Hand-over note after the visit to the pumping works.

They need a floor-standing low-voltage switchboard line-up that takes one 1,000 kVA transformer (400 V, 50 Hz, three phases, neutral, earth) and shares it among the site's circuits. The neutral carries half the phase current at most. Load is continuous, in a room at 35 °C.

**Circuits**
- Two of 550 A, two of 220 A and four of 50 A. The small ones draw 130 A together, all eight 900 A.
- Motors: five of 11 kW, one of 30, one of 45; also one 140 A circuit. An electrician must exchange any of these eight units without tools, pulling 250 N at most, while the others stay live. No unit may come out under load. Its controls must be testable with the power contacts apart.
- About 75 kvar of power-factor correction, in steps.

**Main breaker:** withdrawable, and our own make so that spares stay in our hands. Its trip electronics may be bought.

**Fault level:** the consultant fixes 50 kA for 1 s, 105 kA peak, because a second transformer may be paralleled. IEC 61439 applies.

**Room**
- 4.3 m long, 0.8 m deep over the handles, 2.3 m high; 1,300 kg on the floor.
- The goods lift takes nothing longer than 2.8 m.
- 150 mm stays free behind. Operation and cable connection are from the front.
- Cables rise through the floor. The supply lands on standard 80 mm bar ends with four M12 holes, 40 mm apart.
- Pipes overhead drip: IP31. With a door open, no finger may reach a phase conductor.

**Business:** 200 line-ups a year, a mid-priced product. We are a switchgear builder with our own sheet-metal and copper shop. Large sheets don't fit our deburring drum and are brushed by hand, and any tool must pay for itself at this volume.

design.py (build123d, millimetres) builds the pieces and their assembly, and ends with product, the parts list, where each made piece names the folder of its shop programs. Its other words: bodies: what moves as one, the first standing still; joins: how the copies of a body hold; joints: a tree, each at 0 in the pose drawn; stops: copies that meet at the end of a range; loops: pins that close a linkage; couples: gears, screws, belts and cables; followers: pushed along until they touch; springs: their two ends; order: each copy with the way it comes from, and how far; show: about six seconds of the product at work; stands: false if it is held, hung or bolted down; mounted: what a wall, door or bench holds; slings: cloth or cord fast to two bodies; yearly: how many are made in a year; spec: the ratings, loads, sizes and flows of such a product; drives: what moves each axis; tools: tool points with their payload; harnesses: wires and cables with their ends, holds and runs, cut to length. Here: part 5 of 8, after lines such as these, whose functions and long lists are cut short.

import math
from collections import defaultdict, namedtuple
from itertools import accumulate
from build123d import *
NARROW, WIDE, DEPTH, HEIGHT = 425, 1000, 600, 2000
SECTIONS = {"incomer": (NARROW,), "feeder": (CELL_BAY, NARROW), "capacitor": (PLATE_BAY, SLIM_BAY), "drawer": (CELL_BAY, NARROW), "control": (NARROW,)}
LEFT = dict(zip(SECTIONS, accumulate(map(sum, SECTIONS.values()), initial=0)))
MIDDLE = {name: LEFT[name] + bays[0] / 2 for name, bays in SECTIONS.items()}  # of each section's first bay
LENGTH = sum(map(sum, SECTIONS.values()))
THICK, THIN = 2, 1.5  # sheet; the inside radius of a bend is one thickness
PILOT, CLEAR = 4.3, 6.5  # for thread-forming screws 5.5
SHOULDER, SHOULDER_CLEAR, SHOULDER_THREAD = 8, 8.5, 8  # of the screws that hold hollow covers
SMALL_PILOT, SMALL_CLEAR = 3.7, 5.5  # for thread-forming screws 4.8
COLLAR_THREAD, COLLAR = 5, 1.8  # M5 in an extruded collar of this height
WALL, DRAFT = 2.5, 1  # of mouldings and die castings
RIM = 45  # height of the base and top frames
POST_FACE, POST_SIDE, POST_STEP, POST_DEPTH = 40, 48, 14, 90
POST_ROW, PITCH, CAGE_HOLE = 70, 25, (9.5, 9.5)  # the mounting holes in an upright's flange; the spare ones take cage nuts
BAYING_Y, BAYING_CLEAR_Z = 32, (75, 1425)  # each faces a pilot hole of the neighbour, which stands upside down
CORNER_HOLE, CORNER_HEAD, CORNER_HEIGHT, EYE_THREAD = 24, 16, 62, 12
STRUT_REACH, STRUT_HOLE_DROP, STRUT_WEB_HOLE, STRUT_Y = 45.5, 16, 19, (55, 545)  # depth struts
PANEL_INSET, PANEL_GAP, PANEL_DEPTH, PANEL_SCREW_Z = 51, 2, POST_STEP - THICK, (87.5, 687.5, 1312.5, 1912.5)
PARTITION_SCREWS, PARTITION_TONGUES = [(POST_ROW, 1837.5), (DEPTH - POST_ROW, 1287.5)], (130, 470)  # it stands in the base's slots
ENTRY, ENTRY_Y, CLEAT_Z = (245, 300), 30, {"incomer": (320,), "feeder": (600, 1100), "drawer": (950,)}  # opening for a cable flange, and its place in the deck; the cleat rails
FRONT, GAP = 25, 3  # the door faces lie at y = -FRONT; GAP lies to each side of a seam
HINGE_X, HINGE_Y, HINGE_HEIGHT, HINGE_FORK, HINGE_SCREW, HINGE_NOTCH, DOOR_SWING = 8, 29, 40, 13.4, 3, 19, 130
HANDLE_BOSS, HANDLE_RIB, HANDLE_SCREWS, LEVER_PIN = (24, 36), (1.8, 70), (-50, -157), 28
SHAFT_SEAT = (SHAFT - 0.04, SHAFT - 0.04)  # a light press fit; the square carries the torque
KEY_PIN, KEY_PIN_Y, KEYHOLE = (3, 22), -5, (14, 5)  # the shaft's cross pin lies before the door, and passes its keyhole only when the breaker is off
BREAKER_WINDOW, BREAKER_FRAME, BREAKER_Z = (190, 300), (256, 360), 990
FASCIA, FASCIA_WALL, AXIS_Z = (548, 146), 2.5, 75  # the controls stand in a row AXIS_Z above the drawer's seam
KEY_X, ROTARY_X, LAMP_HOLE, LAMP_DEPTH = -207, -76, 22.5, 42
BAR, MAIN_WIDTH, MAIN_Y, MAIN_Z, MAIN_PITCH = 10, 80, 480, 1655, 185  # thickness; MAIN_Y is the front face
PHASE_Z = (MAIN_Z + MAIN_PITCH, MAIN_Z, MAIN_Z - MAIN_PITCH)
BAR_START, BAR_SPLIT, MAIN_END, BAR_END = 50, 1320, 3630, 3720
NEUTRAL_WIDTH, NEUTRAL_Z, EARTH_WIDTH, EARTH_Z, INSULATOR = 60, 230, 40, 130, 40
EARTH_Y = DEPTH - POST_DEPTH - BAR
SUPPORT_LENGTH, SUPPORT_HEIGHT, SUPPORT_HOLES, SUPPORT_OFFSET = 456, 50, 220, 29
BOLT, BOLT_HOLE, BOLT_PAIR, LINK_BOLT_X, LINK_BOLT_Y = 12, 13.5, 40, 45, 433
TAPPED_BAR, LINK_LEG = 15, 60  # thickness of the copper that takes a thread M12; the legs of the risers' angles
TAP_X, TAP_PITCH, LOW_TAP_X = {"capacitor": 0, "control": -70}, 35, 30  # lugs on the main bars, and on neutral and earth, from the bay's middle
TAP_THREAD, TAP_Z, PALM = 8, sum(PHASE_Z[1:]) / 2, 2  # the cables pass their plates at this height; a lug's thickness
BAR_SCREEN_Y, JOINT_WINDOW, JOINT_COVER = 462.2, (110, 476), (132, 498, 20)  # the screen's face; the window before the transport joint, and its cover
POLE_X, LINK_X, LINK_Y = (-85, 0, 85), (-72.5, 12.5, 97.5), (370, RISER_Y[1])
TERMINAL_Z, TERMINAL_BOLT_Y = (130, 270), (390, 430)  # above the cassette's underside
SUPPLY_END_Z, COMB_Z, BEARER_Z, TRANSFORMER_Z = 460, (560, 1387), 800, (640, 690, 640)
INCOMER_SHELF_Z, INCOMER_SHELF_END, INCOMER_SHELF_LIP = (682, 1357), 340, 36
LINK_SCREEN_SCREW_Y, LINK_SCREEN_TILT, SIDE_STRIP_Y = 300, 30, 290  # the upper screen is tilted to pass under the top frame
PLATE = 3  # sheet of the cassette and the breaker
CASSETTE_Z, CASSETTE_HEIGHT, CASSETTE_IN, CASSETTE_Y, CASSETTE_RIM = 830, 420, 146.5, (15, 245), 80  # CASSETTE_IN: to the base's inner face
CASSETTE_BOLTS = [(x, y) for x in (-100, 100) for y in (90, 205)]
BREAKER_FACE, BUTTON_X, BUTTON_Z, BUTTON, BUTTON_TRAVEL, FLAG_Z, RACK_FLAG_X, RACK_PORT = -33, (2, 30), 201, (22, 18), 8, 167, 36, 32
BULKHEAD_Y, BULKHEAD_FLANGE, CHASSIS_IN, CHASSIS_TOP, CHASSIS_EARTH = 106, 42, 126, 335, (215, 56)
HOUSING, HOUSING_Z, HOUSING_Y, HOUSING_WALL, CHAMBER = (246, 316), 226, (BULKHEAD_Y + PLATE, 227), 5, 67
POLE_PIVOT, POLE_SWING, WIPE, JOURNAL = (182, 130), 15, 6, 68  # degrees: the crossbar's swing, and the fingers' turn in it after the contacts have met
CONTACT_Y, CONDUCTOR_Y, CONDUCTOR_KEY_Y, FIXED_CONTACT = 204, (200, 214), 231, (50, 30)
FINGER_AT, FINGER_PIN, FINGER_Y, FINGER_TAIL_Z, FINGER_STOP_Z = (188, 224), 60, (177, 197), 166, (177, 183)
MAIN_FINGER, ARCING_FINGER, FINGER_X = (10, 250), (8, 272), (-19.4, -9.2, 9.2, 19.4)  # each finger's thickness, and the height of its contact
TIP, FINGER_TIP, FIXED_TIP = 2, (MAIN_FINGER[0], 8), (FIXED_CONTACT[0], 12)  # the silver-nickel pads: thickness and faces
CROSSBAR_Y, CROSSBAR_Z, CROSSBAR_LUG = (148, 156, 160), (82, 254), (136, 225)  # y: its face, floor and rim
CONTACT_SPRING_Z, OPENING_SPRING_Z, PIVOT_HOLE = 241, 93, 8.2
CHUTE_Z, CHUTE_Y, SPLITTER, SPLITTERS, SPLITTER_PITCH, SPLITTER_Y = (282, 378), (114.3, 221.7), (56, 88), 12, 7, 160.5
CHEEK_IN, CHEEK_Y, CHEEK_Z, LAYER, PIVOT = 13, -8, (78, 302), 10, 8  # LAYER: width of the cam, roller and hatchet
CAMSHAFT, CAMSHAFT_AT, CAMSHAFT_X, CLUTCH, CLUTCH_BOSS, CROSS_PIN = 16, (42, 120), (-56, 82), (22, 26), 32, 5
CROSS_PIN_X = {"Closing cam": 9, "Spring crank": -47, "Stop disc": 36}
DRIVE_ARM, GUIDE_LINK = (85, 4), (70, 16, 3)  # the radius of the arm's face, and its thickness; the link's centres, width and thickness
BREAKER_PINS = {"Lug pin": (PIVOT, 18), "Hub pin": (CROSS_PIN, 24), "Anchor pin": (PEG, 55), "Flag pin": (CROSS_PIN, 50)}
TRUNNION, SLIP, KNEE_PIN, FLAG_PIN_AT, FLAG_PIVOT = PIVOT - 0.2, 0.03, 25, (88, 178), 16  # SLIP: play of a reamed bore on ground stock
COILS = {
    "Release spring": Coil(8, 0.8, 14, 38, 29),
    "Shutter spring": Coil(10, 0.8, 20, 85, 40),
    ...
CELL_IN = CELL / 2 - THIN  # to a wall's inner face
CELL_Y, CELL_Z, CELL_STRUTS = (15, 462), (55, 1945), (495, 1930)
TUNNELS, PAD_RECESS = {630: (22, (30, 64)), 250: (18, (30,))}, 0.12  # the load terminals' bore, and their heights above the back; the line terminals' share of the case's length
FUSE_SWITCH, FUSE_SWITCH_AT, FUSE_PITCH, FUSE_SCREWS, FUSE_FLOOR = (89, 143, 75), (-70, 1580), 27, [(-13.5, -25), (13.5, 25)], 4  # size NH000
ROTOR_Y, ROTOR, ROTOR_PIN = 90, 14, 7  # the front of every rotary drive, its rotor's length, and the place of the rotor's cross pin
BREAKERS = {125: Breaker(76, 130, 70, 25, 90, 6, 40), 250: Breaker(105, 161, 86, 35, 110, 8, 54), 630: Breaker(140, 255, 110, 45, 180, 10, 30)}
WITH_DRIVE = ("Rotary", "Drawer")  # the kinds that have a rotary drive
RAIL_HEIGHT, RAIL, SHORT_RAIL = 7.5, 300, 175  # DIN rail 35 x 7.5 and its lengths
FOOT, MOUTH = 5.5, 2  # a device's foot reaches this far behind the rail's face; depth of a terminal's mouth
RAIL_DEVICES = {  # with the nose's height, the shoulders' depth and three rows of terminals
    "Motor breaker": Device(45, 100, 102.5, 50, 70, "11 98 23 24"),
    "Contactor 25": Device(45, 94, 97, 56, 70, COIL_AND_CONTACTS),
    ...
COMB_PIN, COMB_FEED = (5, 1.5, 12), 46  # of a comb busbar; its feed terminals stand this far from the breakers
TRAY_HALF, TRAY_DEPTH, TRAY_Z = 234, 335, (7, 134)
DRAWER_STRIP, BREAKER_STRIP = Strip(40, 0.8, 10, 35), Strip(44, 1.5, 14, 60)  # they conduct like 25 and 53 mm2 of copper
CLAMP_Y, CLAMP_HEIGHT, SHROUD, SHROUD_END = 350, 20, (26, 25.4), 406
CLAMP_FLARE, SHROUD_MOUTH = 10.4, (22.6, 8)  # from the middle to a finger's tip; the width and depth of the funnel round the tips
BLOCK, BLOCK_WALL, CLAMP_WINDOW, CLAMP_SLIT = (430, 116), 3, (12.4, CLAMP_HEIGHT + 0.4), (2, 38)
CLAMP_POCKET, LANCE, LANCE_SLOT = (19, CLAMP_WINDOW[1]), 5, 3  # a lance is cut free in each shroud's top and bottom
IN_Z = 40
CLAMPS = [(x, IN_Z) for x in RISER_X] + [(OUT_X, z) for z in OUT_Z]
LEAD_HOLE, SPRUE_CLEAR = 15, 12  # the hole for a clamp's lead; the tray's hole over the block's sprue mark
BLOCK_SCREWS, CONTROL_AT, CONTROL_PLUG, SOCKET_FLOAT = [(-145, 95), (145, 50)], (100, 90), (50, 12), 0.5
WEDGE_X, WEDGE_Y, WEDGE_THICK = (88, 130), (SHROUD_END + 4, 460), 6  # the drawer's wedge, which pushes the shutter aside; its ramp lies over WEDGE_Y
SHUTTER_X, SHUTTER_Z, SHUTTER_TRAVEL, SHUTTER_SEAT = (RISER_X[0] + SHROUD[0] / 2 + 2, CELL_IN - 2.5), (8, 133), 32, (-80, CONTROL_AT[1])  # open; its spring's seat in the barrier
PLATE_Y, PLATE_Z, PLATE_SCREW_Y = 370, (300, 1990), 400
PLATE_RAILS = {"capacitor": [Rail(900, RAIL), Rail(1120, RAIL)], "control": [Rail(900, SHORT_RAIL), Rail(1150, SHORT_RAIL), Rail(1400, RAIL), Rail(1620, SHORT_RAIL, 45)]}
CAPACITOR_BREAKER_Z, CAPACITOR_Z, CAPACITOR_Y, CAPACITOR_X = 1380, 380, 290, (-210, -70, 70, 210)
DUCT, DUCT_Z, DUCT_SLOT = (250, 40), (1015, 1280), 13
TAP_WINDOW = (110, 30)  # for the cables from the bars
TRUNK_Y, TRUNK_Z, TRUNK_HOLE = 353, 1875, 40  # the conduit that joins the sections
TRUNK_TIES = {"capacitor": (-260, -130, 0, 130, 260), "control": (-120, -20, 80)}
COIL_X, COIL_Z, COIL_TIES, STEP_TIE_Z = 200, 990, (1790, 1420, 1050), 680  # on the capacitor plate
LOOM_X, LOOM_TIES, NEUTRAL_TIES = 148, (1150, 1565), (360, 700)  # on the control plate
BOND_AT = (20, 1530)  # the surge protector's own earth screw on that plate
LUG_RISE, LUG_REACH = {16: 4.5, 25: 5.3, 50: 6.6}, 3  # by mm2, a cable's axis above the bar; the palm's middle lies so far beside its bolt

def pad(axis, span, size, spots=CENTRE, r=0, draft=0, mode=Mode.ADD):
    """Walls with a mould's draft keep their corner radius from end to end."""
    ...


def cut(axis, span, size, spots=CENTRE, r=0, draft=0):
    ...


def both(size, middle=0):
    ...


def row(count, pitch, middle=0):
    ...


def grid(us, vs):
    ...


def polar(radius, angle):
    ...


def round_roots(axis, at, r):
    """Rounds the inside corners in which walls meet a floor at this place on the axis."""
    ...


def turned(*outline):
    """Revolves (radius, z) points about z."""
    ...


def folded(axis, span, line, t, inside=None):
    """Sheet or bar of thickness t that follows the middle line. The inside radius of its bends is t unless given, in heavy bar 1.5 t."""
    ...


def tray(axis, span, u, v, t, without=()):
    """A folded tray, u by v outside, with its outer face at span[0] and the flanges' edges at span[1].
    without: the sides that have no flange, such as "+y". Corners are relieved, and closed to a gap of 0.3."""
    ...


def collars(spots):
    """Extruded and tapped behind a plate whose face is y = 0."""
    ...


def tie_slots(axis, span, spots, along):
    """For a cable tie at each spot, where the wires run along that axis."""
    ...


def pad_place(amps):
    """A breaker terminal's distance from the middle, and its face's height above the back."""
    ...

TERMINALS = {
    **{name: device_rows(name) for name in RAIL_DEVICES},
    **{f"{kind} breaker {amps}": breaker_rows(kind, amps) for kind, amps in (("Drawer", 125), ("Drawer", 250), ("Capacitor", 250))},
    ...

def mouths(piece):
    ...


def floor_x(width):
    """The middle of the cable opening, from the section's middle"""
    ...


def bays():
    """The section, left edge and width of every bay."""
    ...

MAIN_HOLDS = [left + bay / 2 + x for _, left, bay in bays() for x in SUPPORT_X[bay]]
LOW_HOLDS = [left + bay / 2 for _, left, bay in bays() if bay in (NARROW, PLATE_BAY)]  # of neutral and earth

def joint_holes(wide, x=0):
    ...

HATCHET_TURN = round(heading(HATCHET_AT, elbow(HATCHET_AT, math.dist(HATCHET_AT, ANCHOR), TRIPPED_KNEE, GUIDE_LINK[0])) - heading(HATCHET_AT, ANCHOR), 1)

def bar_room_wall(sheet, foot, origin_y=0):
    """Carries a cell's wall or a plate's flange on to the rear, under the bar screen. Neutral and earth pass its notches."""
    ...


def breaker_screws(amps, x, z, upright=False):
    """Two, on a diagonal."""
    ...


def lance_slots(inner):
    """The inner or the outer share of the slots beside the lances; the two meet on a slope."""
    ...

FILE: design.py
def make_contact_block():
    """On the tray's rear: six shrouds for the clamps, and the wedge that opens the shutter"""
    floor, end = CLAMP_Y - TRAY_DEPTH, SHROUD_END - TRAY_DEPTH
    pocket, (wide, high), edge, middle = CLAMP_POCKET, BLOCK, floor + THIN + 4.5, [(0, sum(TRAY_Z) / 2)]
    (left, right), (crest, tip), (mouth, funnel) = WEDGE_X, (y - TRAY_DEPTH for y in WEDGE_Y), SHROUD_MOUTH
    slots = lance_slots(inner=True), lance_slots(inner=False)
    with BuildPart() as wedge:
        pad("y", (BLOCK_WALL, tip), (wide, WEDGE_THICK), [(0, IN_Z)], draft=0.5)
        pad("z", TRAY_Z, [(left, BLOCK_WALL), (right + 0.25, BLOCK_WALL), (right - 0.45, crest), (right - SHUTTER_TRAVEL - 3, tip), (left + 1.2, tip)], mode=Mode.INTERSECT)
    with BuildPart() as part:
        pad("y", (0, 9), BLOCK, middle, r=5, draft=DRAFT)
        cut("y", (9, BLOCK_WALL), (wide - 2 * WALL, high - 2 * WALL), middle, r=2.5, draft=DRAFT)
        round_roots(Axis.Y, BLOCK_WALL, 1)
        pad("y", (end, BLOCK_WALL), SHROUD, CLAMPS, r=2, draft=-DRAFT)
        add(wedge.part)
        cut("y", (floor, end), pocket, CLAMPS, draft=-DRAFT)
        cut("y", (end - funnel, end), (mouth, pocket[1] + 1), CLAMPS, draft=-DRAFT)
        for x, z in CLAMPS:  # these slopes centre the drawer on the bar
            cut("z", both(30, z), [(x - BAR / 2, end - funnel), (x + BAR / 2, end - funnel), (x + BAR, end), (x - BAR, end)])
        cut("y", (edge, end), (LANCE + 2 * LANCE_SLOT, 30), CLAMPS, draft=-DRAFT)
        cut("y", (floor - WALL, 0), pocket, CLAMPS, draft=-0.5)
        cut("y", (floor - WALL, floor), CLAMP_WINDOW, CLAMPS)
        cut("y", (floor, floor - WALL), LEAD_HOLE, CLAMPS, draft=-DRAFT)
        for share in slots:
            add(share, mode=Mode.SUBTRACT)
        for x, z in CLAMPS:  # barbs over each clamp's back
            for side in (1, -1):
                wall = z + side * (pocket[1] / 2 + 0.1)
                pad("x", both(LANCE, x), [(floor + THIN, wall), (floor + THIN, wall - side * 0.8), (floor + THIN + 4, wall)])
        cut("y", (0, BLOCK_WALL), SMALL_CLEAR, BLOCK_SCREWS)
        cut("y", (0, BLOCK_WALL), CONTROL_PLUG, [CONTROL_AT])
    return part.part


def earth_strip(strip, gap, hole):
    """Presses on the wall beyond the gap. The origin lies under its screw; its tab keeps it from turning"""
    wide, t, tab, leaf = strip
    crest = t / 2 - gap
    with BuildPart() as part:
        folded("z", both(wide), [(PLATE + 2, tab), (-t / 2, tab), (-t / 2, -tab), (crest, -leaf), (crest, -leaf - 7.5 * t), (crest + 3, -leaf - 7.5 * t - 12)], t, inside=2 * t)
        cut("x", (-t, 0), hole)
    return part.part


def make_earth_contact():
    return earth_strip(DRAWER_STRIP, CELL_IN - TRAY_HALF, SMALL_CLEAR)


def make_breaker_earth_contact():
    return earth_strip(BREAKER_STRIP, CASSETTE_IN - CHASSIS_IN - PLATE, CLEAR)


def make_contact_clamp():
    """Of hard strip, R480. Its four fingers grip a bar 10 thick; each is bent 1.5 further in than it sits, and their flared tips find a bar that is 3 off the middle. Its lead is welded to its back by ultrasound before it is snapped in"""
    t, (slit, deep) = THIN / 2, CLAMP_SLIT
    leg = [(8.5, t), (8.5, 26), (BAR / 2 + t, 43), (BAR / 2 + t, 48.5), (CLAMP_FLARE, 55)]
    with BuildPart() as part:
        folded("z", both(CLAMP_HEIGHT), [(-x, y) for x, y in leg[::-1]] + leg, THIN)
        cut("x", both(SHROUD[0]), (2 * deep, slit), [(leg[-1][1], 0)], r=slit / 2)
    return part.part


def make_control_plug():
    wide, high = CONTROL_PLUG
    with BuildPart() as part:
        pad("y", (-8, 89), CONTROL_PLUG)
        pad("y", (89, 95), CONTROL_PLUG, draft=20)
        pad("y", (BLOCK_WALL, BLOCK_WALL + 3), (wide + 8, high + 8))
        pad("y", (0, -3), (20, high + 1), draft=10)
        mouths("Control plug")
    return part.part


def panel_device(name, bore=0):
    """A snap-in 22 mm lamp, or with a bore the barrel of a button."""
    with BuildPart() as part:
        turned((0, -LAMP_DEPTH), (10, -LAMP_DEPTH), (10, -27), (11, -27), (11, -8), (11.8, -FASCIA_WALL), (11, -FASCIA_WALL), (11, 0), (14.5, 0), (14.5, 5), (13, 12), (0, 12))
        fillet(part.edges().filter_by(GeomType.CIRCLE).sort_by(Axis.Z)[-1], 1 if bore else 4)
        mouths(name)
        if bore:
            cut("z", (2, 12), bore)
    return part.part


def make_amber_lamp():
    return panel_device("Amber lamp")


def make_green_lamp():
    return panel_device("Green lamp")


def make_red_lamp():
    return panel_device("Red lamp")


def make_start_barrel():
    return panel_device("Start barrel", 22.2)


def make_stop_barrel():
    return panel_device("Stop barrel", 22.2)


def button():
    with BuildPart() as part:
        pad("z", (6, 12), 22)
    return part.part


def make_start_button():
    return button()


def make_stop_button():
    return button()


# ---------------------------------------------------------------- plates and devices


DUCT_SLOTS = row(9, PITCH)


def duct_rivets(z):
    return grid(both(DUCT[0] - 2 * PITCH), [z])


def mounting_plate(section):
    """Its face is y = 0; it also screens the main bars."""
    bay = SECTIONS[section][0]
    half, t, face = bay / 2 - STRUT_REACH - THICK / 2, THICK / 2, (0, THICK)
    edge = CELL_Y[1] - PLATE_Y
    with BuildPart() as part:
        folded("z", PLATE_Z, [(-half, edge), (-half, t), (half, t), (half, edge)], THICK)
        for side, d in ((-1, CLEAR), (1, SHOULDER_CLEAR)):
            cut("x", (0, side * bay), d, grid([PLATE_SCREW_Y - PLATE_Y], [z - STRUT_HOLE_DROP for z in CELL_STRUTS]))
        cut("y", face, TAP_WINDOW, [(TAP_X[section], TAP_Z)], r=6)
        tie_slots("y", face, grid(TRUNK_TIES[section], [TRUNK_Z]), "x")
        if section == "capacitor":
            bar_room_wall(both(THICK, half), CAPACITOR_Z, PLATE_Y)
            collars(breaker_screws(250, 0, CAPACITOR_BREAKER_Z, upright=True))
            tie_slots("y", face, grid([COIL_X], COIL_TIES) + grid(CAPACITOR_X, [STEP_TIE_Z]), "z")
        else:
            collars([BOND_AT])
            cut("y", face, SMALL_PILOT, [spot for z in DUCT_Z for spot in duct_rivets(z)])
            tie_slots("y", face, grid([LOW_TAP_X], NEUTRAL_TIES) + grid(both(2 * LOOM_X), LOOM_TIES), "z")
    return part.part


def make_capacitor_plate():
    return mounting_plate("capacitor")


def make_control_plate():
    return mounting_plate("control")


def make_capacitor_shelf():
    """Spot welded to the plate. The origin lies on its top, between the capacitors."""
    rear = PLATE_Y - CAPACITOR_Y
    with BuildPart() as part:
        tray("z", (0, -40), both(580), (-rear, rear), THICK, without=["-y"])
        cut("z", (-THICK, 0), 13, grid(CAPACITOR_X, [0]))
    return part.part


def make_capacitor():
    with BuildPart() as part:
        turned((0, -18), (6, -18), (6, 0), (56, 0), (58, 2), (58, 196), (60, 196), (60, 200), (0, 200))
        pad("z", (200, 235), (48, 42), r=3)
        mouths("Capacitor")
    return part.part


def din_rail(length):
    """DIN rail 35 x 7.5; its back is z = 0."""
    top = RAIL_HEIGHT - 0.5
    with BuildPart() as part:
        folded("x", both(length), [(-17.5, top), (-13, top), (-13, 0.5), (13, 0.5), (13, top), (17.5, top)], 1)
        cut("z", (0, 1), (15, 5.3), grid(row(length // 25, 25), [0]), r=2.65)
    return part.part


def make_device_rail():
    return din_rail(RAIL)


def make_short_device_rail():
    return din_rail(SHORT_RAIL)


def make_wire_duct():
    long, wide = DUCT
    with BuildPart() as part:
        pad("z", (0, 60), DUCT)
        cut("z", (2, 60), (long, wide - 3))
        cut("y", both(wide), (DUCT_SLOT, 48), grid(DUCT_SLOTS, [36]))
        pad("z", (0, -THICK), SMALL_PILOT - 0.1, duct_rivets(0))
        pad("z", (-THICK, -THICK - 4), SMALL_PILOT + 0.9, duct_rivets(0), draft=12)
    return part.part


def rail_device(name):
    """With a DIN foot; the rail's face lies at z = FOOT."""
    d = RAIL_DEVICES[name]
    face = d.deep + FOOT
    with BuildPart() as part:
        pad("z", (0, d.shoulder + FOOT), (d.wide, d.high))
        pad("z", (0, face), (d.wide, d.nose))
        cut("z", (0, FOOT), (d.wide, 32))
        cut("z", (FOOT - 1.2, FOOT), (d.wide, 35.2))
        mouths(name)
        if name in ("Miniature breaker", "Control breaker"):
            pad("z", (face, face + 7.5), (d.wide - 8, 7), [(0, 6)])  # its toggle
            for at, out, _, pitch in TERMINALS[name].values():  # for a comb's pins
                cut("y", (at[1], at[1] - out[1] * (COMB_PIN[2] + 1)), COMB_PIN[:2], grid(row(3, pitch), [at[2]]))
        if name == "Fuse holder":  # the grip of its three carriers
            pad("z", (face, face + 5), (d.wide - 4, 5), [(0, d.nose / 2 - 4)])
        if name == "Capacitor contactor":  # the block with its early-make contacts and resistors
            pad("z", (face, face + 40), (d.wide - 10, d.nose - 20), r=2)
        if name == "Motor breaker":  # its rotor's bearing
            cut("z", (face - 6, face), 12.1)
    return part.part


def make_motor_breaker():
    return rail_device("Motor breaker")


def make_contactor_25():
    return rail_device("Contactor 25")


def make_contactor_65():
    return rail_device("Contactor 65")


def make_contactor_95():
    return rail_device("Contactor 95")


def make_capacitor_contactor():
    return rail_device("Capacitor contactor")


def make_fuse_holder():
    return rail_device("Fuse holder")


def make_test_block():
    return rail_device("Test block")


def make_fuse_switch():
    """Its back is z = 0; its lid carries the three fuse links."""
    wide, high, deep = FUSE_SWITCH
    with BuildPart() as part:
        pad("z", (0, deep - 25), (wide, high), r=2)
        pad("z", (0, deep), (wide, high - 40), r=2)
        pad("z", (deep, deep + 12), (wide - 30, 8), [(0, 28 - high / 2)], r=2)
        cut("z", (FUSE_FLOOR, deep), 12, FUSE_SCREWS)
        cut("z", (0, FUSE_FLOOR), CLEAR, FUSE_SCREWS)
        mouths("Fuse switch")
    return part.part


def make_overload_relay():
    return rail_device("Overload relay")


def make_large_overload_relay():
    return rail_device("Large overload relay")


def make_control_breaker():
    return rail_device("Control breaker")


def make_comb_busbar():
    """Feeds four breakers; the origin is the middle of their row of terminals."""
    wide = RAIL_DEVICES["Miniature breaker"].wide
    with BuildPart() as part:
        pad("y", (0, 16), (4 * wide, 22), r=2)
        pad("y", (16, COMB_FEED), (75, 28), r=2)
        pad("y", (-COMB_PIN[2], 0), COMB_PIN[:2], grid(row(12, wide / 3), [0]))
        mouths("Comb busbar")
    return part.part


def make_miniature_breaker():
    return rail_device("Miniature breaker")


def make_surge_protector():
    return rail_device("Surge protector")


def make_energy_meter():
    return rail_device("Energy meter")


def make_control_supply():
    return rail_device("Control supply")


def make_controller():
    return rail_device("Controller")


def make_terminal_strip():
    return rail_device("Terminal strip")


def make_end_clamp():
    return rail_device("End clamp")


def moulded_case(kind, amps):
    """Its back is z = 0. With a rotary drive on its face or its bare toggle, and with covered tunnel terminals for cables; a fixed feeder has pads for bars on its line side."""
    b, (reach, high), name = BREAKERS[amps], pad_place(amps), f"{kind} breaker {amps}"
    with BuildPart() as part:
        pad("z", (0, b.deep), (b.wide, b.high))
        cut("z", (0, b.deep), 5.4, grid(both(b.pitch), both(b.holes)))
        if kind in WITH_DRIVE:
            pad("z", (b.deep, b.deep + b.drive), (b.wide - 6, b.holes - 26), r=6)
            cut("z", (b.deep + b.drive - 6, b.deep + b.drive), 12.1)
        else:
            pad("z", (b.deep, b.deep + 22), (b.pitch / 2, b.high / 10))
        if name in TERMINALS:
            mouths(name)
        else:
            poles, (bore, levels) = row(3, b.pitch), TUNNELS[amps]
            cut("z", (high - 4, b.deep), (0.7 * b.pitch, 2 * PAD_RECESS * b.high), grid(poles, [-b.high / 2]))
            cut("z", (high - 19, high - 4), (HEXAGONS[b.screw][0],) * 2, grid(poles, [-reach]))
            cut("y", (b.high / 2, b.high / 2 - bore), bore, grid(poles, levels))
    return part.part


def moulded_pads(amps):
    """Each with a square steel nut under it."""
    b, (reach, high) = BREAKERS[amps], pad_place(amps)
    spots = grid(row(3, b.pitch), [-reach])
    with BuildPart() as part:
        pad("z", (high - 4, high), (0.66 * b.pitch, 0.108 * b.high), spots)
        pad("z", (high - 4 - b.screw, high - 4), (HEXAGONS[b.screw][0],) * 2, spots)
        cut("z", (0, high), b.screw, spots)
    return part.part


def rotor(pinned=False):
    """The turning part of a rotary drive, with the socket for the square shaft. A shaft that holds a door shut is pinned in it."""
    with BuildPart() as part:
        pad("y", (-ROTOR, 0), 26)
        pad("y", (0, 6), 12)
        cut("y", (-ROTOR, -2), SHAFT_SEAT)
        if pinned:
            cut("z", both(26), KEY_PIN[0], [(0, -ROTOR_PIN)])
    return part.part


def make_motor_breaker_rotor():
    return rotor()


def make_drawer_breaker_125():
    return moulded_case("Drawer", 125)


def make_drawer_breaker_125_rotor():
    return rotor()


def make_drawer_breaker_250():
    return moulded_case("Drawer", 250)


def make_drawer_breaker_250_rotor():
    return rotor()


def make_capacitor_breaker_250():
    return moulded_case("Capacitor", 250)


def make_rotary_breaker_250():
    return moulded_case("Rotary", 250)


def make_rotary_breaker_250_pads():
    return moulded_pads(250)


def make_rotary_breaker_250_rotor():
    return rotor(pinned=True)


def make_rotary_breaker_630():
    return moulded_case("Rotary", 630)


def make_rotary_breaker_630_pads():
    return moulded_pads(630)


def make_rotary_breaker_630_rotor():
    return rotor(pinned=True)


def make_toggle_breaker_250():
    return moulded_case("Toggle", 250)


def make_toggle_breaker_250_pads():
    return moulded_pads(250)


def make_toggle_breaker_630():
    return moulded_case("Toggle", 630)


def make_toggle_breaker_630_pads():
    return moulded_pads(630)


# ---------------------------------------------------------------- standard parts


def tapping_screw(d, length, shoulder=0):
    head = SHOULDER / 2 + 2 if shoulder else 0.95 * d
    with BuildPart() as part:
        turned((0, -length), (0.1 * d, -length), (d / 2, 0.8 * d - length), (d / 2, 0), (head, 0), (head, 0.48 * d), (0.64 * d, 0.83 * d), (0, 0.83 * d))
        if shoulder:
            pad("z", (0, -shoulder), SHOULDER)
        for size in ((0.9 * d, 0.18 * d), (0.18 * d, 0.9 * d)):
            cut("z", (0.4 * d, d), size)
    return part.part


def socket_screw(d, length, head, high, key):
    with BuildPart() as part:
        turned((0, -length), (d / 2, -length), (d / 2, 0), (head / 2, 0), (head / 2, high - 0.5), (head / 2 - 0.5, high), (0, high))
        cut("z", (high / 2, high), hexagon(key))
    return part.part


def hexagon(flats):
    return [polar(flats / math.sqrt(3), 60 * k) for k in range(6)]


HEXAGONS = {8: (13, 5.3, 6.8, 18), 10: (16, 6.4, 8.4, 22), 12: (18, 7.5, 10.8, 28)}  # flats, head, nut, conical washer


def bar_bolt(d, length, rise=2):
    flats, head, _, washer = HEXAGONS[d]
    with BuildPart() as part:
        turned((0, -length), (d / 2, -length), (d / 2, 0), (washer / 2, 0), (washer / 2, rise - 0.5), (flats / 2, rise), (0, rise))
        pad("z", (rise, rise + head), hexagon(flats))
    return part.part


def bar_nut(d, rise=2):
    flats, _, high, washer = HEXAGONS[d]
    with BuildPart() as part:
        turned((0, 0), (washer / 2, 0), (washer / 2, rise - 0.5), (flats / 2, rise), (0, rise))
        pad("z", (rise, rise + high), hexagon(flats))
        cut("z", (0, rise + high), d)
    return part.part


def spring_pin(d, length):
    with BuildPart() as part:
        pad("z", (0, length), d)
        chamfer(part.edges().filter_by(GeomType.CIRCLE), 0.4)
        cut("z", (0, length), 0.6 * d)
    return part.part


def make_frame_screw():
    return tapping_screw(5.5, 13)


def make_panel_screw():
    return tapping_screw(5.5, PANEL_DEPTH + SHOULDER_THREAD, PANEL_DEPTH)


def make_cover_screw():
    return tapping_screw(5.5, FRONT + SHOULDER_THREAD, FRONT)


def make_comb_screw():
    return tapping_screw(5.5, 32)


def make_short_screw():
    return tapping_screw(4.8, 9.5)


def make_moulding_screw():
    return tapping_screw(4.8, 13)


def make_rotary_screw():
    return tapping_screw(2.9, 9.5)


def pan_screw(d, length, head, high):
    with BuildPart() as part:
        turned((0, -length), (d / 2, -length), (d / 2, 0), (head / 2, 0), (head / 2, high - 2), (0.3 * head, high), (0, high))
        for size in ((head / 2, 1), (1, head / 2)):
            cut("z", (1.5, high), size)
    return part.part


def make_cam_screw():
    return pan_screw(5, 10, 9.5, 3.7)


def make_ramp_screw():
    return pan_screw(5, 8, 9.5, 3.7)


def make_chassis_screw():
    return pan_screw(6, 12, 12, 4.6)


def make_hinge_pin():
    return spring_pin(4, HINGE_HEIGHT)


def make_lever_pin():
    return spring_pin(4, LEVER_PIN)


def make_interlock_pin():
    return spring_pin(*KEY_PIN)


def make_lug_pin():
    return spring_pin(*BREAKER_PINS["Lug pin"])


def dowel(length):
    with BuildPart() as part:
        pad("z", both(length), PIVOT)
        chamfer(part.edges().filter_by(GeomType.CIRCLE), 0.3)
    return part.part


def make_knee_pin():
    return dowel(KNEE_PIN)


def make_finger_pin():
    return dowel(FINGER_PIN)


def make_flag_pin():
    return spring_pin(*BREAKER_PINS["Flag pin"])


def make_anchor_pin():
    return spring_pin(*BREAKER_PINS["Anchor pin"])


def make_hub_pin():
    return spring_pin(*BREAKER_PINS["Hub pin"])


def on_washer(screw, d, thick):
    """A screw with its captive washer."""
    with BuildPart() as part:
        pad("z", (0, thick), d)
        with Locations((0, 0, thick)):
            add(screw)
    return part.part


def make_housing_screw():
    return on_washer(socket_screw(6, 130, 10, 6, 5), 16, 1.6)


def make_support_screw():
    return tapping_screw(8, 16)


def make_bolt_m8x12():
    return bar_bolt(8, 12)


def make_earth_bolt():
    return bar_bolt(TAP_THREAD, 12)


def make_earth_screw():
    return on_washer(pan_screw(COLLAR_THREAD, 10, 9.5, 3.7), 10, 1)


def make_bolt_m8x20():
    return bar_bolt(8, 20)


def make_bolt_m8x25():
    return bar_bolt(8, 25)


def make_bolt_m10x20():
    return bar_bolt(10, 20)


def make_roof_bolt():
    return bar_bolt(EYE_THREAD, 20)


def make_bolt_m12x25():
    return bar_bolt(BOLT, 25)


def make_nut_m12():
    return bar_nut(12)


def make_terminal_screw_250():
    return on_washer(socket_screw(8, 20, 13, 8, 6), HEXAGONS[8][3], 2)


def make_terminal_screw_630():
    return on_washer(socket_screw(10, 25, 16, 10, 8), HEXAGONS[10][3], 2)


def make_breaker_screw_125():
    return socket_screw(5, 80, 8.5, 5, 4)


def make_breaker_screw_250():
    return socket_screw(5, 90, 8.5, 5, 4)


def make_breaker_screw_630():
    return socket_screw(5, 120, 8.5, 5, 4)


# ---------------------------------------------------------------- where each copy stands, and how it gets there

PLACES, BODIES = defaultdict(list), defaultdict(list, frame=[])
JOINS, JOINTS, STOPS, LOOPS, COUPLES, FOLLOWERS, SPRINGS, SLINGS, HARNESSES = [], [], [], [], [], [], [], [], []
RIGHTWARD, LEFTWARD, REARWARD, FORWARD, UP, DOWN = (Vector(*way) for way in ((1, 0, 0), (-1, 0, 0), (0, 1, 0), (0, -1, 0), (0, 0, 1), (0, 0, -1)))
FROM_FRONT, FROM_REAR, FROM_ABOVE = FORWARD * 700, REARWARD * 700, UP * (HEIGHT + 100)
ON_PLATE = Rot(90, 0, 0)  # a device's z looks to the front
ON_ITS_SIDE = ON_PLATE * Rot(0, 0, -90)


def facing(way, x, y, z):
    """The place of a screw, nut or lamp whose z looks that way."""
    return Plane((x, y, z), z_dir=way).location


def handed(side):
    return Rot(0, 0 if side > 0 else 180, 0)


def listed(vector):
    return [round(value, 3) for value in vector]


class Bench:
    """The line-up, or a group that is built aside. Places are given from its origin."""

    def __init__(self, name, origin=(0, 0, 0), body="frame", steps=None):
        self.name, self.origin, self.body, self.steps = name, Vector(origin), body, [] if steps is None else steps

    def at(self, x=0, y=0, z=0, body=None):
        return Bench(self.name, self.origin + (x, y, z), body or self.body, self.steps)

    def aside(self, name, body=None):
        return Bench(name, self.origin, body or self.body)

    def point(self, x, y, z):
        return listed(self.origin + (x, y, z))

    def copy(self, piece, place, body=None):
        PLACES[piece].append(Pos(self.origin) * place)
        BODIES[body or self.body].append(name := latest(piece))
        return name

    def step(self, names, *path, **more):
        self.steps.append({"put": names, **({"path": [listed(move) for move in path if move.length]} if path else {}), **more})
        return names

    def put(self, piece, place, *path, body=None, **joins):
        """One copy comes along the path, given from its place outward; joins: weld=[copies] and the like."""
        return self.put_all(piece, [place], *path, body=body, **joins)[0]

    def put_all(self, piece, places, *path, body=None, **joins):
        names = self.step([self.copy(piece, place, body) for place in places], *path)
        JOINS.extend([name, other, kind] for kind, others in joins.items() for other in others for name in names)
        return names

    def fasten(self, piece, way, spots, *path, draw=20, **more):
        return self.put_all(piece, [facing(way, *spot) for spot in spots], way * draw, *path, **more)

    def take(self, group, *path, **more):
        self.take_all([group], *path, **more)

    def take_all(self, groups, *path, **more):
        self.steps.extend({"group": group.name, "steps": group.steps} for group in groups)
        self.step(["@" + group.name for group in groups], *path, **more)

    def joint(self, name, kind, on, at, axis, span, stops=(), **more):
        """Its body has the joint's name. stops: the two copies that meet at each end of the span."""
        JOINTS.append({"name": name, "type": kind, "on": on, "moves": name, "at": self.point(*at), "axis": listed(axis), **({"range": list(span)} if span else {}), **more})
        STOPS.extend({"joint": name, "at": end, "between": list(pair)} for end, pair in zip(span, stops) if pair)


Stop = namedtuple("Stop", "name at way pins", defaults=(None,))  # an end or a hold of a harness
PHASES = {"L1": "brown", "L2": "black", "L3": "grey"}
CONTROL_WIRE, RETURN_WIRE = "0.75 mm2 blue", "0.75 mm2 white"
to = dict  # a corner of a wire's way, by the coordinates that change


class Harness:
    """Wires and cables that are laid after the bench's latest step. Places are given from the bench's origin."""

    def __init__(self, bench, name):
        self.bench, self.ends, self.holds, self.runs, self.wires, self.cables = bench, {}, {}, [], [], []
        HARNESSES.append({"name": name, "after": bench.steps[-1]["put"][-1], "ends": self.ends, "holds": self.holds, "runs": self.runs, "wires": self.wires, "cables": self.cables})

    def end(self, copy, by, at, out, pins=None, **more):
        name = f"X{len(self.ends) + 1}"
        self.ends[name] = {"on": copy, "by": by, "at": self.bench.point(*at), "out": listed(out), **more}
        if pins:
            self.ends[name]["pins"] = {pin: self.bench.point(*spot) for pin, spot in pins.items()}
        return Stop(name, Vector(at), out, {pin: f"{name}.{pin}" for pin in pins or ["1"]})

    def terminals(self, copy, side, only=None, **more):
        """Ferrules in a row of a unit's terminals, or only in some of them."""
        piece, number = copy.rsplit("-", 1)
        place, (at, out, names, pitch) = Pos(-self.bench.origin) * PLACES[piece][int(number) - 1], TERMINALS[piece][side]
        way = (place * Pos(out)).position - place.position
        spots = {pin: (place * Pos(x, *at[1:])).position - way * MOUTH for pin, x in zip(names.split(), row(len(names.split()), pitch))}
        pins = {pin: spots[pin] for pin in (only or names).split()}
        return self.end(copy, "ferrule", sum(pins.values(), Vector()) / len(pins), way, pins, **more)

    def poles(self, copy, side):
        return [self.terminals(copy, side, pin) for pin in TERMINALS[copy.rsplit("-", 1)[0]][side].pins.split()]

    def lug(self, bar, bolt_at, face, out, section, bolt=TAP_THREAD):
        stop = self.end(bar, f"ring M{bolt}", Vector(bolt_at) + out * LUG_REACH, out, row=listed(face))
        return stop._replace(at=stop.at + face * LUG_RISE[section])

    def strip(self, at, along):
        """Here a cable's jacket ends, and its cores go on as wires."""
        name = f"X{len(self.ends) + 1}"
        self.ends[name] = {"by": "strip", "at": self.bench.point(*at), "along": listed(along)}
        return Stop(name, Vector(at), along)

    def hold(self, at, along, tie=None, **more):
        """A tie to that copy, or a loose breakout."""
        name = f"H{len(self.holds) + 1}"
        self.holds[name] = {"at": self.bench.point(*at), "along": listed(along), **({"tie": tie} if tie else {}), **more}
        return Stop(name, Vector(at), along)

    def run(self, start, *way, dressed=True, **more):
        """way: stops and corners in turn; the last corner before a stop is found in line with it. Gives the last stop.
        Dressed wires are cut as they are laid; a cable is cut to the length of its way."""
        via, corners, here, length = [start.name], [], start.at, 0
        for step in way:
            stop = isinstance(step, Stop)
            if isinstance(step, dict):
                step = Vector(*(step.get(axis, at) for axis, at in zip("xyz", here)))
            corner = in_line(here, step.at, step.way) if stop else step
            if (corner - here).length > 1:
                corners.append(self.bench.point(*corner))
            here, length = corner, length + (corner - here).length
            if stop:
                via += [0 if dressed else round(length + (step.at - here).length, 1), *corners, step.name]
                corners, here, length = [], step.at, 0
        self.runs.append({"via": via, "dressed": dressed, **more})
        return way[-1]

    def spur(self, way, through, along, ends, ties=(), lift=None, bend=15, **more):
        """The way leads into a straight trunk, which passes its ties and sends a branch to each end. lift: a corner of each branch."""
        stops = sorted([*ends, *ties], key=lambda stop: stop.at.dot(along))
        for stop in stops:
            foot = in_line(stop.at, Vector(through), along)
            if stop is not stops[-1]:
                way = [self.run(*way, stop if stop in ties else self.hold(foot - along * bend, along), **more)]
            if stop in ends:
                self.run(*way, foot, lift or {}, stop.at + stop.way * (bend + 5), stop, **more)

    def duct(self, way, copy, middle, along, ends):
        """The way leads into a duct; each branch leaves by the slot that is nearest to its end."""
        slots, leaving, inside = [Vector(middle) + along * x for x in DUCT_SLOTS], defaultdict(list), {}
        for end in ends:
            leaving[min(range(len(slots)), key=lambda k: (slots[k] - end.at).length)].append(end)
        for k in sorted(leaving):
            if k < max(leaving) or len(leaving[k]) > 1:
                way, inside = [self.run(*way, self.hold(slots[k] - along * PITCH, along), **inside)], {"in": copy}
            for end in leaving[k]:
                self.run(*way, slots[k], slots[k] - end.way * 32, end.at + end.way * 22, end)

    def wire(self, net, size, amps, *pins):
        """Loops from pin to pin."""
        self.wires.extend([net, a, b, size, amps] for a, b in zip(pins, pins[1:]))

    def cable(self, section, start, end, cores):
        """Between two strips. cores: each with its net, its colour, its current, its pin before the jacket, and its pins beyond it."""
        table = [[net, str(k), str(k), colour, amps] for k, (net, colour, amps, *_) in enumerate(cores, 1)]
        self.cables.append({"kind": f"{len(cores)}x{section} control cable", "from": start.name, "to": end.name, "cores": table})
        for k, (net, colour, amps, first, *last) in enumerate(cores, 1):
            for pins in ((first, f"{start.name}.{k}"), (f"{end.name}.{k}", *last)):
                self.wire(net, f"{section} mm2 {colour}", amps, *pins)

    def phases(self, circuit, load, starts, ends):
        """load: the wires' section and their current."""
        for (phase, colour), a, b in zip(PHASES.items(), *([pin for stop in stops for pin in stop.pins.values()] for stops in (starts, ends))):
            self.wire(f"{phase} {circuit}".strip(), f"{load[0]} mm2 silicone {colour}", load[1], a, b)


def latest(piece):
    return f"{piece}-{len(PLACES[piece])}"


def in_line(point, through, along):
    return through + along * (point - through).dot(along)


def loop(bench, name, load, start, end, reach):
    """Three phases from one row of terminals, as (copy, side), to the next, in a bow that reaches this far beyond them."""
    harness = Harness(bench, name)
    a, b = harness.terminals(*start), harness.terminals(*end)
    harness.run(a, a.at + a.way * (reach + max(0, (b.at - a.at).dot(a.way))), b)
    harness.phases(name, load, [a], [b])


LINE = Bench("line-up")
STRUT_HEIGHTS = {"incomer": (*COMB_Z, BEARER_Z), "feeder": CELL_STRUTS, "capacitor": CELL_STRUTS, "drawer": CELL_STRUTS, "control": CELL_STRUTS}
UPRIGHTS, STRUTS = {}, {}  # the copies by (x, side, y) and (x, side, z); side is 1 at a bay's left
MAIN_STRUTS = defaultdict(list)  # those behind the main bars, by section

def weld_section(section):
    width = sum(SECTIONS[section])
    size = "Narrow" if width == NARROW else "Wide"
    frame = LINE.aside(section + " frame")
    base = frame.put("Capacitor base" if section == "capacitor" else size + " base", Pos(LEFT[section] + width / 2, DEPTH / 2, 0))
    turns = {(1, 0): Rot(0, 0, 0), (-1, 0): Rot(0, 180, 0), (1, DEPTH): Rot(180, 0, 0), (-1, DEPTH): Rot(0, 0, 180)}
    own = [(left, bay) for name, left, bay in bays() if name == section]
    posts = {}
    for left, bay in own:
        edges = {1: left, -1: left + bay}
        for (side, y), turn in turns.items():
            piece = "End upright" if edges[side] in (0, LENGTH) else "Upright"
            posts[edges[side], side, y] = frame.put(piece, Pos(edges[side], y, HEIGHT / 2) * turn, UP * 50, (FORWARD if y == 0 else REARWARD) * 150, weld=[base])
        struts = [(MAIN_Y + BAR + SUPPORT_HEIGHT, z) for z in both(SUPPORT_HOLES, MAIN_Z)]
        struts += [(MAIN_Y + BAR + INSULATOR, NEUTRAL_Z), (EARTH_Y + BAR, EARTH_Z)] * (left + bay / 2 in LOW_HOLDS)
        struts += grid([EARTH_Y + BAR], CLEAT_Z.get(section, ()) if bay == NARROW else ())
        for y, z in struts:
            piece = "Slotted strut" if (bay, y) == (NARROW, EARTH_Y + BAR) else f"Rear strut {bay}"
            strut = frame.put(piece, Pos(left + bay / 2, y, z), FORWARD * 100, FROM_ABOVE, weld=[posts[x, side, DEPTH] for side, x in edges.items()])
            if z > PHASE_Z[2]:
                MAIN_STRUTS[section].append(strut)
        for z in sorted(STRUT_HEIGHTS[section]) if left == LEFT[section] else ():
            for side, x in edges.items():
                piece = "Right strut" if side < 0 and section != "incomer" else "Depth strut"
                STRUTS[x, side, z] = frame.put(piece, Pos(x + side * POST_STEP, DEPTH / 2, z) * Rot(0, 0, 90 - 90 * side), RIGHTWARD * side * 60, FROM_FRONT, weld=[posts[x, side, y] for y in (0, DEPTH)])
            if z == BEARER_Z:
                under = BODIES["frame"][-2:]
                frame.put_all("Breaker bearer", [Pos(MIDDLE[section], y, CASSETTE_Z) for _, y in CASSETTE_BOLTS[:2]], FROM_ABOVE, weld=under)
    for z in INCOMER_SHELF_Z if section == "incomer" else ():
        frame.put("Incomer shelf", Pos(MIDDLE[section], 0, z), DOWN * 80 if z > BREAKER_Z else UP * 50, REARWARD * 100, LEFTWARD * NARROW, weld=[posts[0, 1, 0], posts[NARROW, -1, 0]])
    for side, x in ((1, 0), (-1, NARROW)) if section == "incomer" else ():
        frame.put("Side strip", Pos(x + side * POST_STEP, SIDE_STRIP_Y, 0) * Rot(0, 0, 90 - 90 * side), LEFTWARD * side * 60, weld=[STRUTS[x, side, z] for z in STRUT_HEIGHTS[section]])
    lid = frame.aside(section + " top")
    top = lid.put(size + " top", Pos(LEFT[section] + width / 2, DEPTH / 2, HEIGHT), weld=list(posts.values()))
    for k, (side, y) in enumerate(((1, 0), (-1, 0), (-1, DEPTH), (1, DEPTH))):
        x = LEFT[section] + width * (side < 0)
        lid.put("Corner connector", Pos(x + side * THICK, abs(y - THICK), HEIGHT - THICK) * Rot(0, 0, 90 * k), DOWN * 80, weld=[top, posts[x, side, y]])
    frame.take(lid, UP * 100)
    UPRIGHTS.update(posts)
    if LEFT[section] + width < LENGTH:
        x = LEFT[section] + width - POST_STEP + THICK
        if LEFT[section] + width in map(LEFT.get, PLATE_RAILS):
            wall = frame.aside(section + " partition")
            sheet = wall.put("Partition", Pos(x, 0, 0))
            wall.put("Side screen", Pos(x + THIN, 0, 0), RIGHTWARD * 20, weld=[sheet])
            frame.take(wall, UP * 6, RIGHTWARD * 50)
        else:
            frame.put("Partition", Pos(x, 0, 0), UP * 6, RIGHTWARD * 50)
        frame.fasten("Frame screw", RIGHTWARD, [(x + THIN, y, z) for y, z in PARTITION_SCREWS], draw=40)
    LINE.take(frame, RIGHTWARD * 100)
    if LEFT[section]:
        spots = [(LEFT[section] + THICK, y, z) for clear in BAYING_CLEAR_Z for y, z in ((BAYING_Y, clear), (DEPTH - BAYING_Y, HEIGHT - clear))]
        LINE.fasten("Frame screw", RIGHTWARD, spots, FROM_FRONT, draw=80)
    if NARROW in SECTIONS[section]:
        LINE.put("Cable flange", Pos(LEFT[section] + width / 2 + floor_x(width), DEPTH / 2 + ENTRY_Y, RIM), UP * 20, FROM_FRONT, snap=[base])


def fit_bars():
    back, out = MAIN_Y + BAR, (LEFTWARD * (BAR_SPLIT + 50), RIGHTWARD * (LENGTH - BAR_SPLIT + 50))
    LINE.put_all("Main support", [Pos(x, back, MAIN_Z) for x in MAIN_HOLDS], FROM_FRONT)
    LINE.fasten("Support screw", FORWARD, [(x + SUPPORT_OFFSET, back + SUPPORT_HEIGHT - 5, z) for x, z in grid(MAIN_HOLDS, both(SUPPORT_HOLES, MAIN_Z))], draw=700)
    LINE.fasten("Neutral insulator", FORWARD, [(x, back + INSULATOR, NEUTRAL_Z) for x in LOW_HOLDS], draw=700)
    LINE.fasten("Bolt M8x12", REARWARD, [(x, back + INSULATOR + THICK, NEUTRAL_Z) for x in LOW_HOLDS], draw=100)
    for length, x, path in zip(("short", "long"), (BAR_START, BAR_SPLIT + 1), out):
        for k, z in enumerate(PHASE_Z):
            LINE.put(f"Main bar L{k + 1} {length}", Pos(x, MAIN_Y, z), path)
        LINE.put(f"Neutral bar {length}", Pos(x, MAIN_Y, NEUTRAL_Z), path)
        LINE.put(f"Earth bar {length}", Pos(x, EARTH_Y, EARTH_Z), path)
    LINE.fasten("Bolt M8x25", FORWARD, [(x, MAIN_Y, z) for x, z in grid(MAIN_HOLDS, PHASE_Z)], draw=700)
    LINE.fasten("Bolt M8x20", FORWARD, [(x, MAIN_Y, NEUTRAL_Z) for x in LOW_HOLDS], draw=700)
    LINE.fasten("Earth bolt", REARWARD, [(x, EARTH_Y + BAR + THICK, EARTH_Z) for x in LOW_HOLDS], draw=100)
    plates = [("Main", MAIN_WIDTH, MAIN_Y, z, UP if z < MAIN_Z else DOWN) for z in PHASE_Z] + [("Neutral", NEUTRAL_WIDTH, MAIN_Y, NEUTRAL_Z, UP), ("Earth", EARTH_WIDTH, EARTH_Y, EARTH_Z, FORWARD)]
    for bar, wide, y, z, way in plates:  # the transport split is joined from the cable way
        LINE.put(bar + " joint plate", Pos(BAR_SPLIT, y if bar == "Earth" else back + TAPPED_BAR, z), way * (wide + 5), FROM_FRONT)
        LINE.fasten("Bolt M12x25", FORWARD, [(x, y - BAR * (bar == "Earth"), z + dz) for x, dz in joint_holes(wide, BAR_SPLIT)], draw=700)
    for section, left, bay in bays():
        if left > LEFT[section]:
            piece = "Joint screen" if left < BAR_SPLIT < left + bay else f"Bar screen {bay}"
            LINE.put(piece, Pos(left, 0, 0), FORWARD * 150, DOWN * 150, LEFTWARD * (bay + POST_FACE), FROM_FRONT, snap=MAIN_STRUTS[section])
    LINE.put("Joint cover", Pos(BAR_SPLIT, BAR_SCREEN_Y, MAIN_Z), FORWARD * 20, LEFTWARD * 50, FROM_FRONT, snap=["Joint screen-1"])


def bar_bolts(bench, way, spots, *path):
    """Through a bar into tapped copper, from the rear."""
    bench.fasten("Bolt M12x25", way, spots, *path, FROM_REAR, draw=26)


def fit_riser_link(bench, x, z):
    bench.put("Riser link", Pos(x, MAIN_Y, z), FROM_REAR)
    bar_bolts(bench, LEFTWARD, [(x - BAR / 2, LINK_BOLT_Y, at) for at in both(BOLT_PAIR, z)])


def bolt_to_main_bars(bench, xs):
    bar_bolts(bench, REARWARD, [(x + LINK_BOLT_X, MAIN_Y + BAR, at) for x, z in zip(xs, PHASE_Z) for at in both(BOLT_PAIR, z)])


def fit_spring(bench, piece, start, end, *path, round_pin=0):
    """Between two seats or pins, each given as its body and its place. round_pin: the diameter that the first hook goes round."""
    coil, way = COILS[piece], (Vector(end[1]) - start[1]).normalized()
    a = Vector(start[1]) - way * (round_pin and (round_pin + coil.wire) / 2)
    spring = bench.put(piece, Plane(a, way.cross(RIGHTWARD), way).location if round_pin else facing(way, *a), *path, body=start[0])
    SPRINGS.append({"copy": spring, "from": [start[0], bench.point(*a)], "to": [end[0], bench.point(*(a + way * coil.fitted))]})


def fit_fingers(bar, k, moulding, anvil, runner):
    """One pole's five fingers are brazed to their shunt and conductor, laid on their springs, and pinned in the cradle."""
    name, arcing, x, near = f"pole {k}", f"arcing contact {k}", POLE_X[k - 1], REARWARD * 200
    for at in (0, *FINGER_X):
        seats = [(x + at, y, CONTACT_SPRING_Z) for y in (CROSSBAR_Y[1], CROSSBAR_Y[1] + COILS["Contact spring"].fitted)]
        fit_spring(bar, "Contact spring", *zip(("crossbar", name if at else arcing), seats), near)
    moving = bar.aside(name, name)
    shunt = moving.put("Pole shunt", Pos(x, 0, 0))
    fingers = [moving.put("Main finger", Pos(x + at, *FINGER_AT), UP * 150, solder=[shunt]) for at in FINGER_X]  # silver brazed
    tips = [moving.put("Finger tip", Pos(x + at, CONTACT_Y - TIP, MAIN_FINGER[1]), near, solder=[finger]) for at, finger in zip(FINGER_X, fingers)]
    horn = moving.put("Arcing finger", Pos(x, *FINGER_AT), UP * 150, body=arcing, solder=[shunt])
    moving.put("Lower conductor", Pos(x, 0, TERMINAL_Z[0]), near, body="racking", solder=[shunt], glue=["Rear housing-1"])
    bar.take(moving, near)
    bar.put("Finger pin", facing(RIGHTWARD, x, *FINGER_AT), (LEFTWARD if x < 0 else RIGHTWARD) * 200, press=[moulding])
    for body, finger, contacts in ((name, fingers[0], [tips[0], anvil]), (arcing, horn, [horn, runner])):
        bar.joint(body, "hinge", "crossbar", (x, *FINGER_AT), LEFTWARD, (0, WIPE), [None, (finger, moulding)])
        FOLLOWERS.append({"joint": body, "between": contacts, "toward": 1})
        SLINGS.append([shunt, body, "racking"])


def build_poles(unit):
    """Into the rear housing, from the front. The middle pole's pin goes in through an outer cradle, so it comes first."""
    housing, (y, z), near, contacts = unit.put("Rear housing", Pos()), POLE_PIVOT, FORWARD * 200, {}
    for k, x in enumerate(POLE_X, 1):
        fixed = unit.aside(f"fixed contact {k}")
        conductor = fixed.put("Upper conductor", Pos(x, 0, TERMINAL_Z[1]), overmould=[housing])
        anvil, runner = (fixed.put(piece, Pos(x, CONTACT_Y, at), near, solder=[conductor]) for piece, at in (("Fixed contact", MAIN_FINGER[1]), ("Arc runner", TERMINAL_Z[1])))  # silver brazed
        contacts[k] = fixed.put("Fixed tip", Pos(x, CONTACT_Y, MAIN_FINGER[1]), near, solder=[anvil]), runner
        unit.take(fixed, near)
    unit.put_all("Current sensor", [Pos(x, HOUSING_Y[1], z) for x in POLE_X], REARWARD * 100, glue=[housing])
    bar = unit.aside("crossbar", "crossbar")
    moulding = bar.put("Crossbar", Pos(0, y, z))
    unit.joint("crossbar", "hinge", "racking", (0, y, z), RIGHTWARD, (0, POLE_SWING), [None, (moulding, "Front housing-1")])
    arms = bar.put_all("Drive arm", [Pos(x, *CROSSBAR_LUG) for x in both(LAYER + DRIVE_ARM[1] + 0.4)], near)
    bar.put("Lug pin", facing(RIGHTWARD, -BREAKER_PINS["Lug pin"][1] / 2, *CROSSBAR_LUG), RIGHTWARD * 150, press=[moulding, *arms])
    for k in (2, 1, 3):
        fit_fingers(bar, k, moulding, *contacts[k])
    unit.take(bar, near)
    for x in POLE_X[::2]:
        fit_spring(unit, "Opening spring", ("racking", (x, CROSSBAR_Y[0] - COILS["Opening spring"].fitted, OPENING_SPRING_Z)), ("crossbar", (x, CROSSBAR_Y[0], OPENING_SPRING_Z)), near)
    for k, x in enumerate(POLE_X, 1):
        chute = unit.at(x, SPLITTER_Y, CHUTE_Z[0]).aside(f"arc chute {k}")
        chute.put("Chute case", Pos())
        first, *others = (Pos(0, at, 0) for at in row(SPLITTERS, SPLITTER_PITCH))
        chute.put_all("Splitter plate", others, DOWN * 100)
        chute.put("Runner plate", first, DOWN * 100)
        unit.take(chute, near)
    unit.put("Front housing", Pos(), near)


def pin_hub(bench, piece, *path):
    hub = bench.put(piece, Pos(0, *CAMSHAFT_AT), *path, body="camshaft")
    place = facing(REARWARD, CROSS_PIN_X[piece], CAMSHAFT_AT[0] - BREAKER_PINS["Hub pin"][1] / 2, CAMSHAFT_AT[1])
    bench.put("Hub pin", place, FORWARD * 150, body="camshaft", press=[hub, "Camshaft-1"])
    return hub


OPENED = {"off button": BUTTON_TRAVEL, "hatchet": HATCHET_TURN}
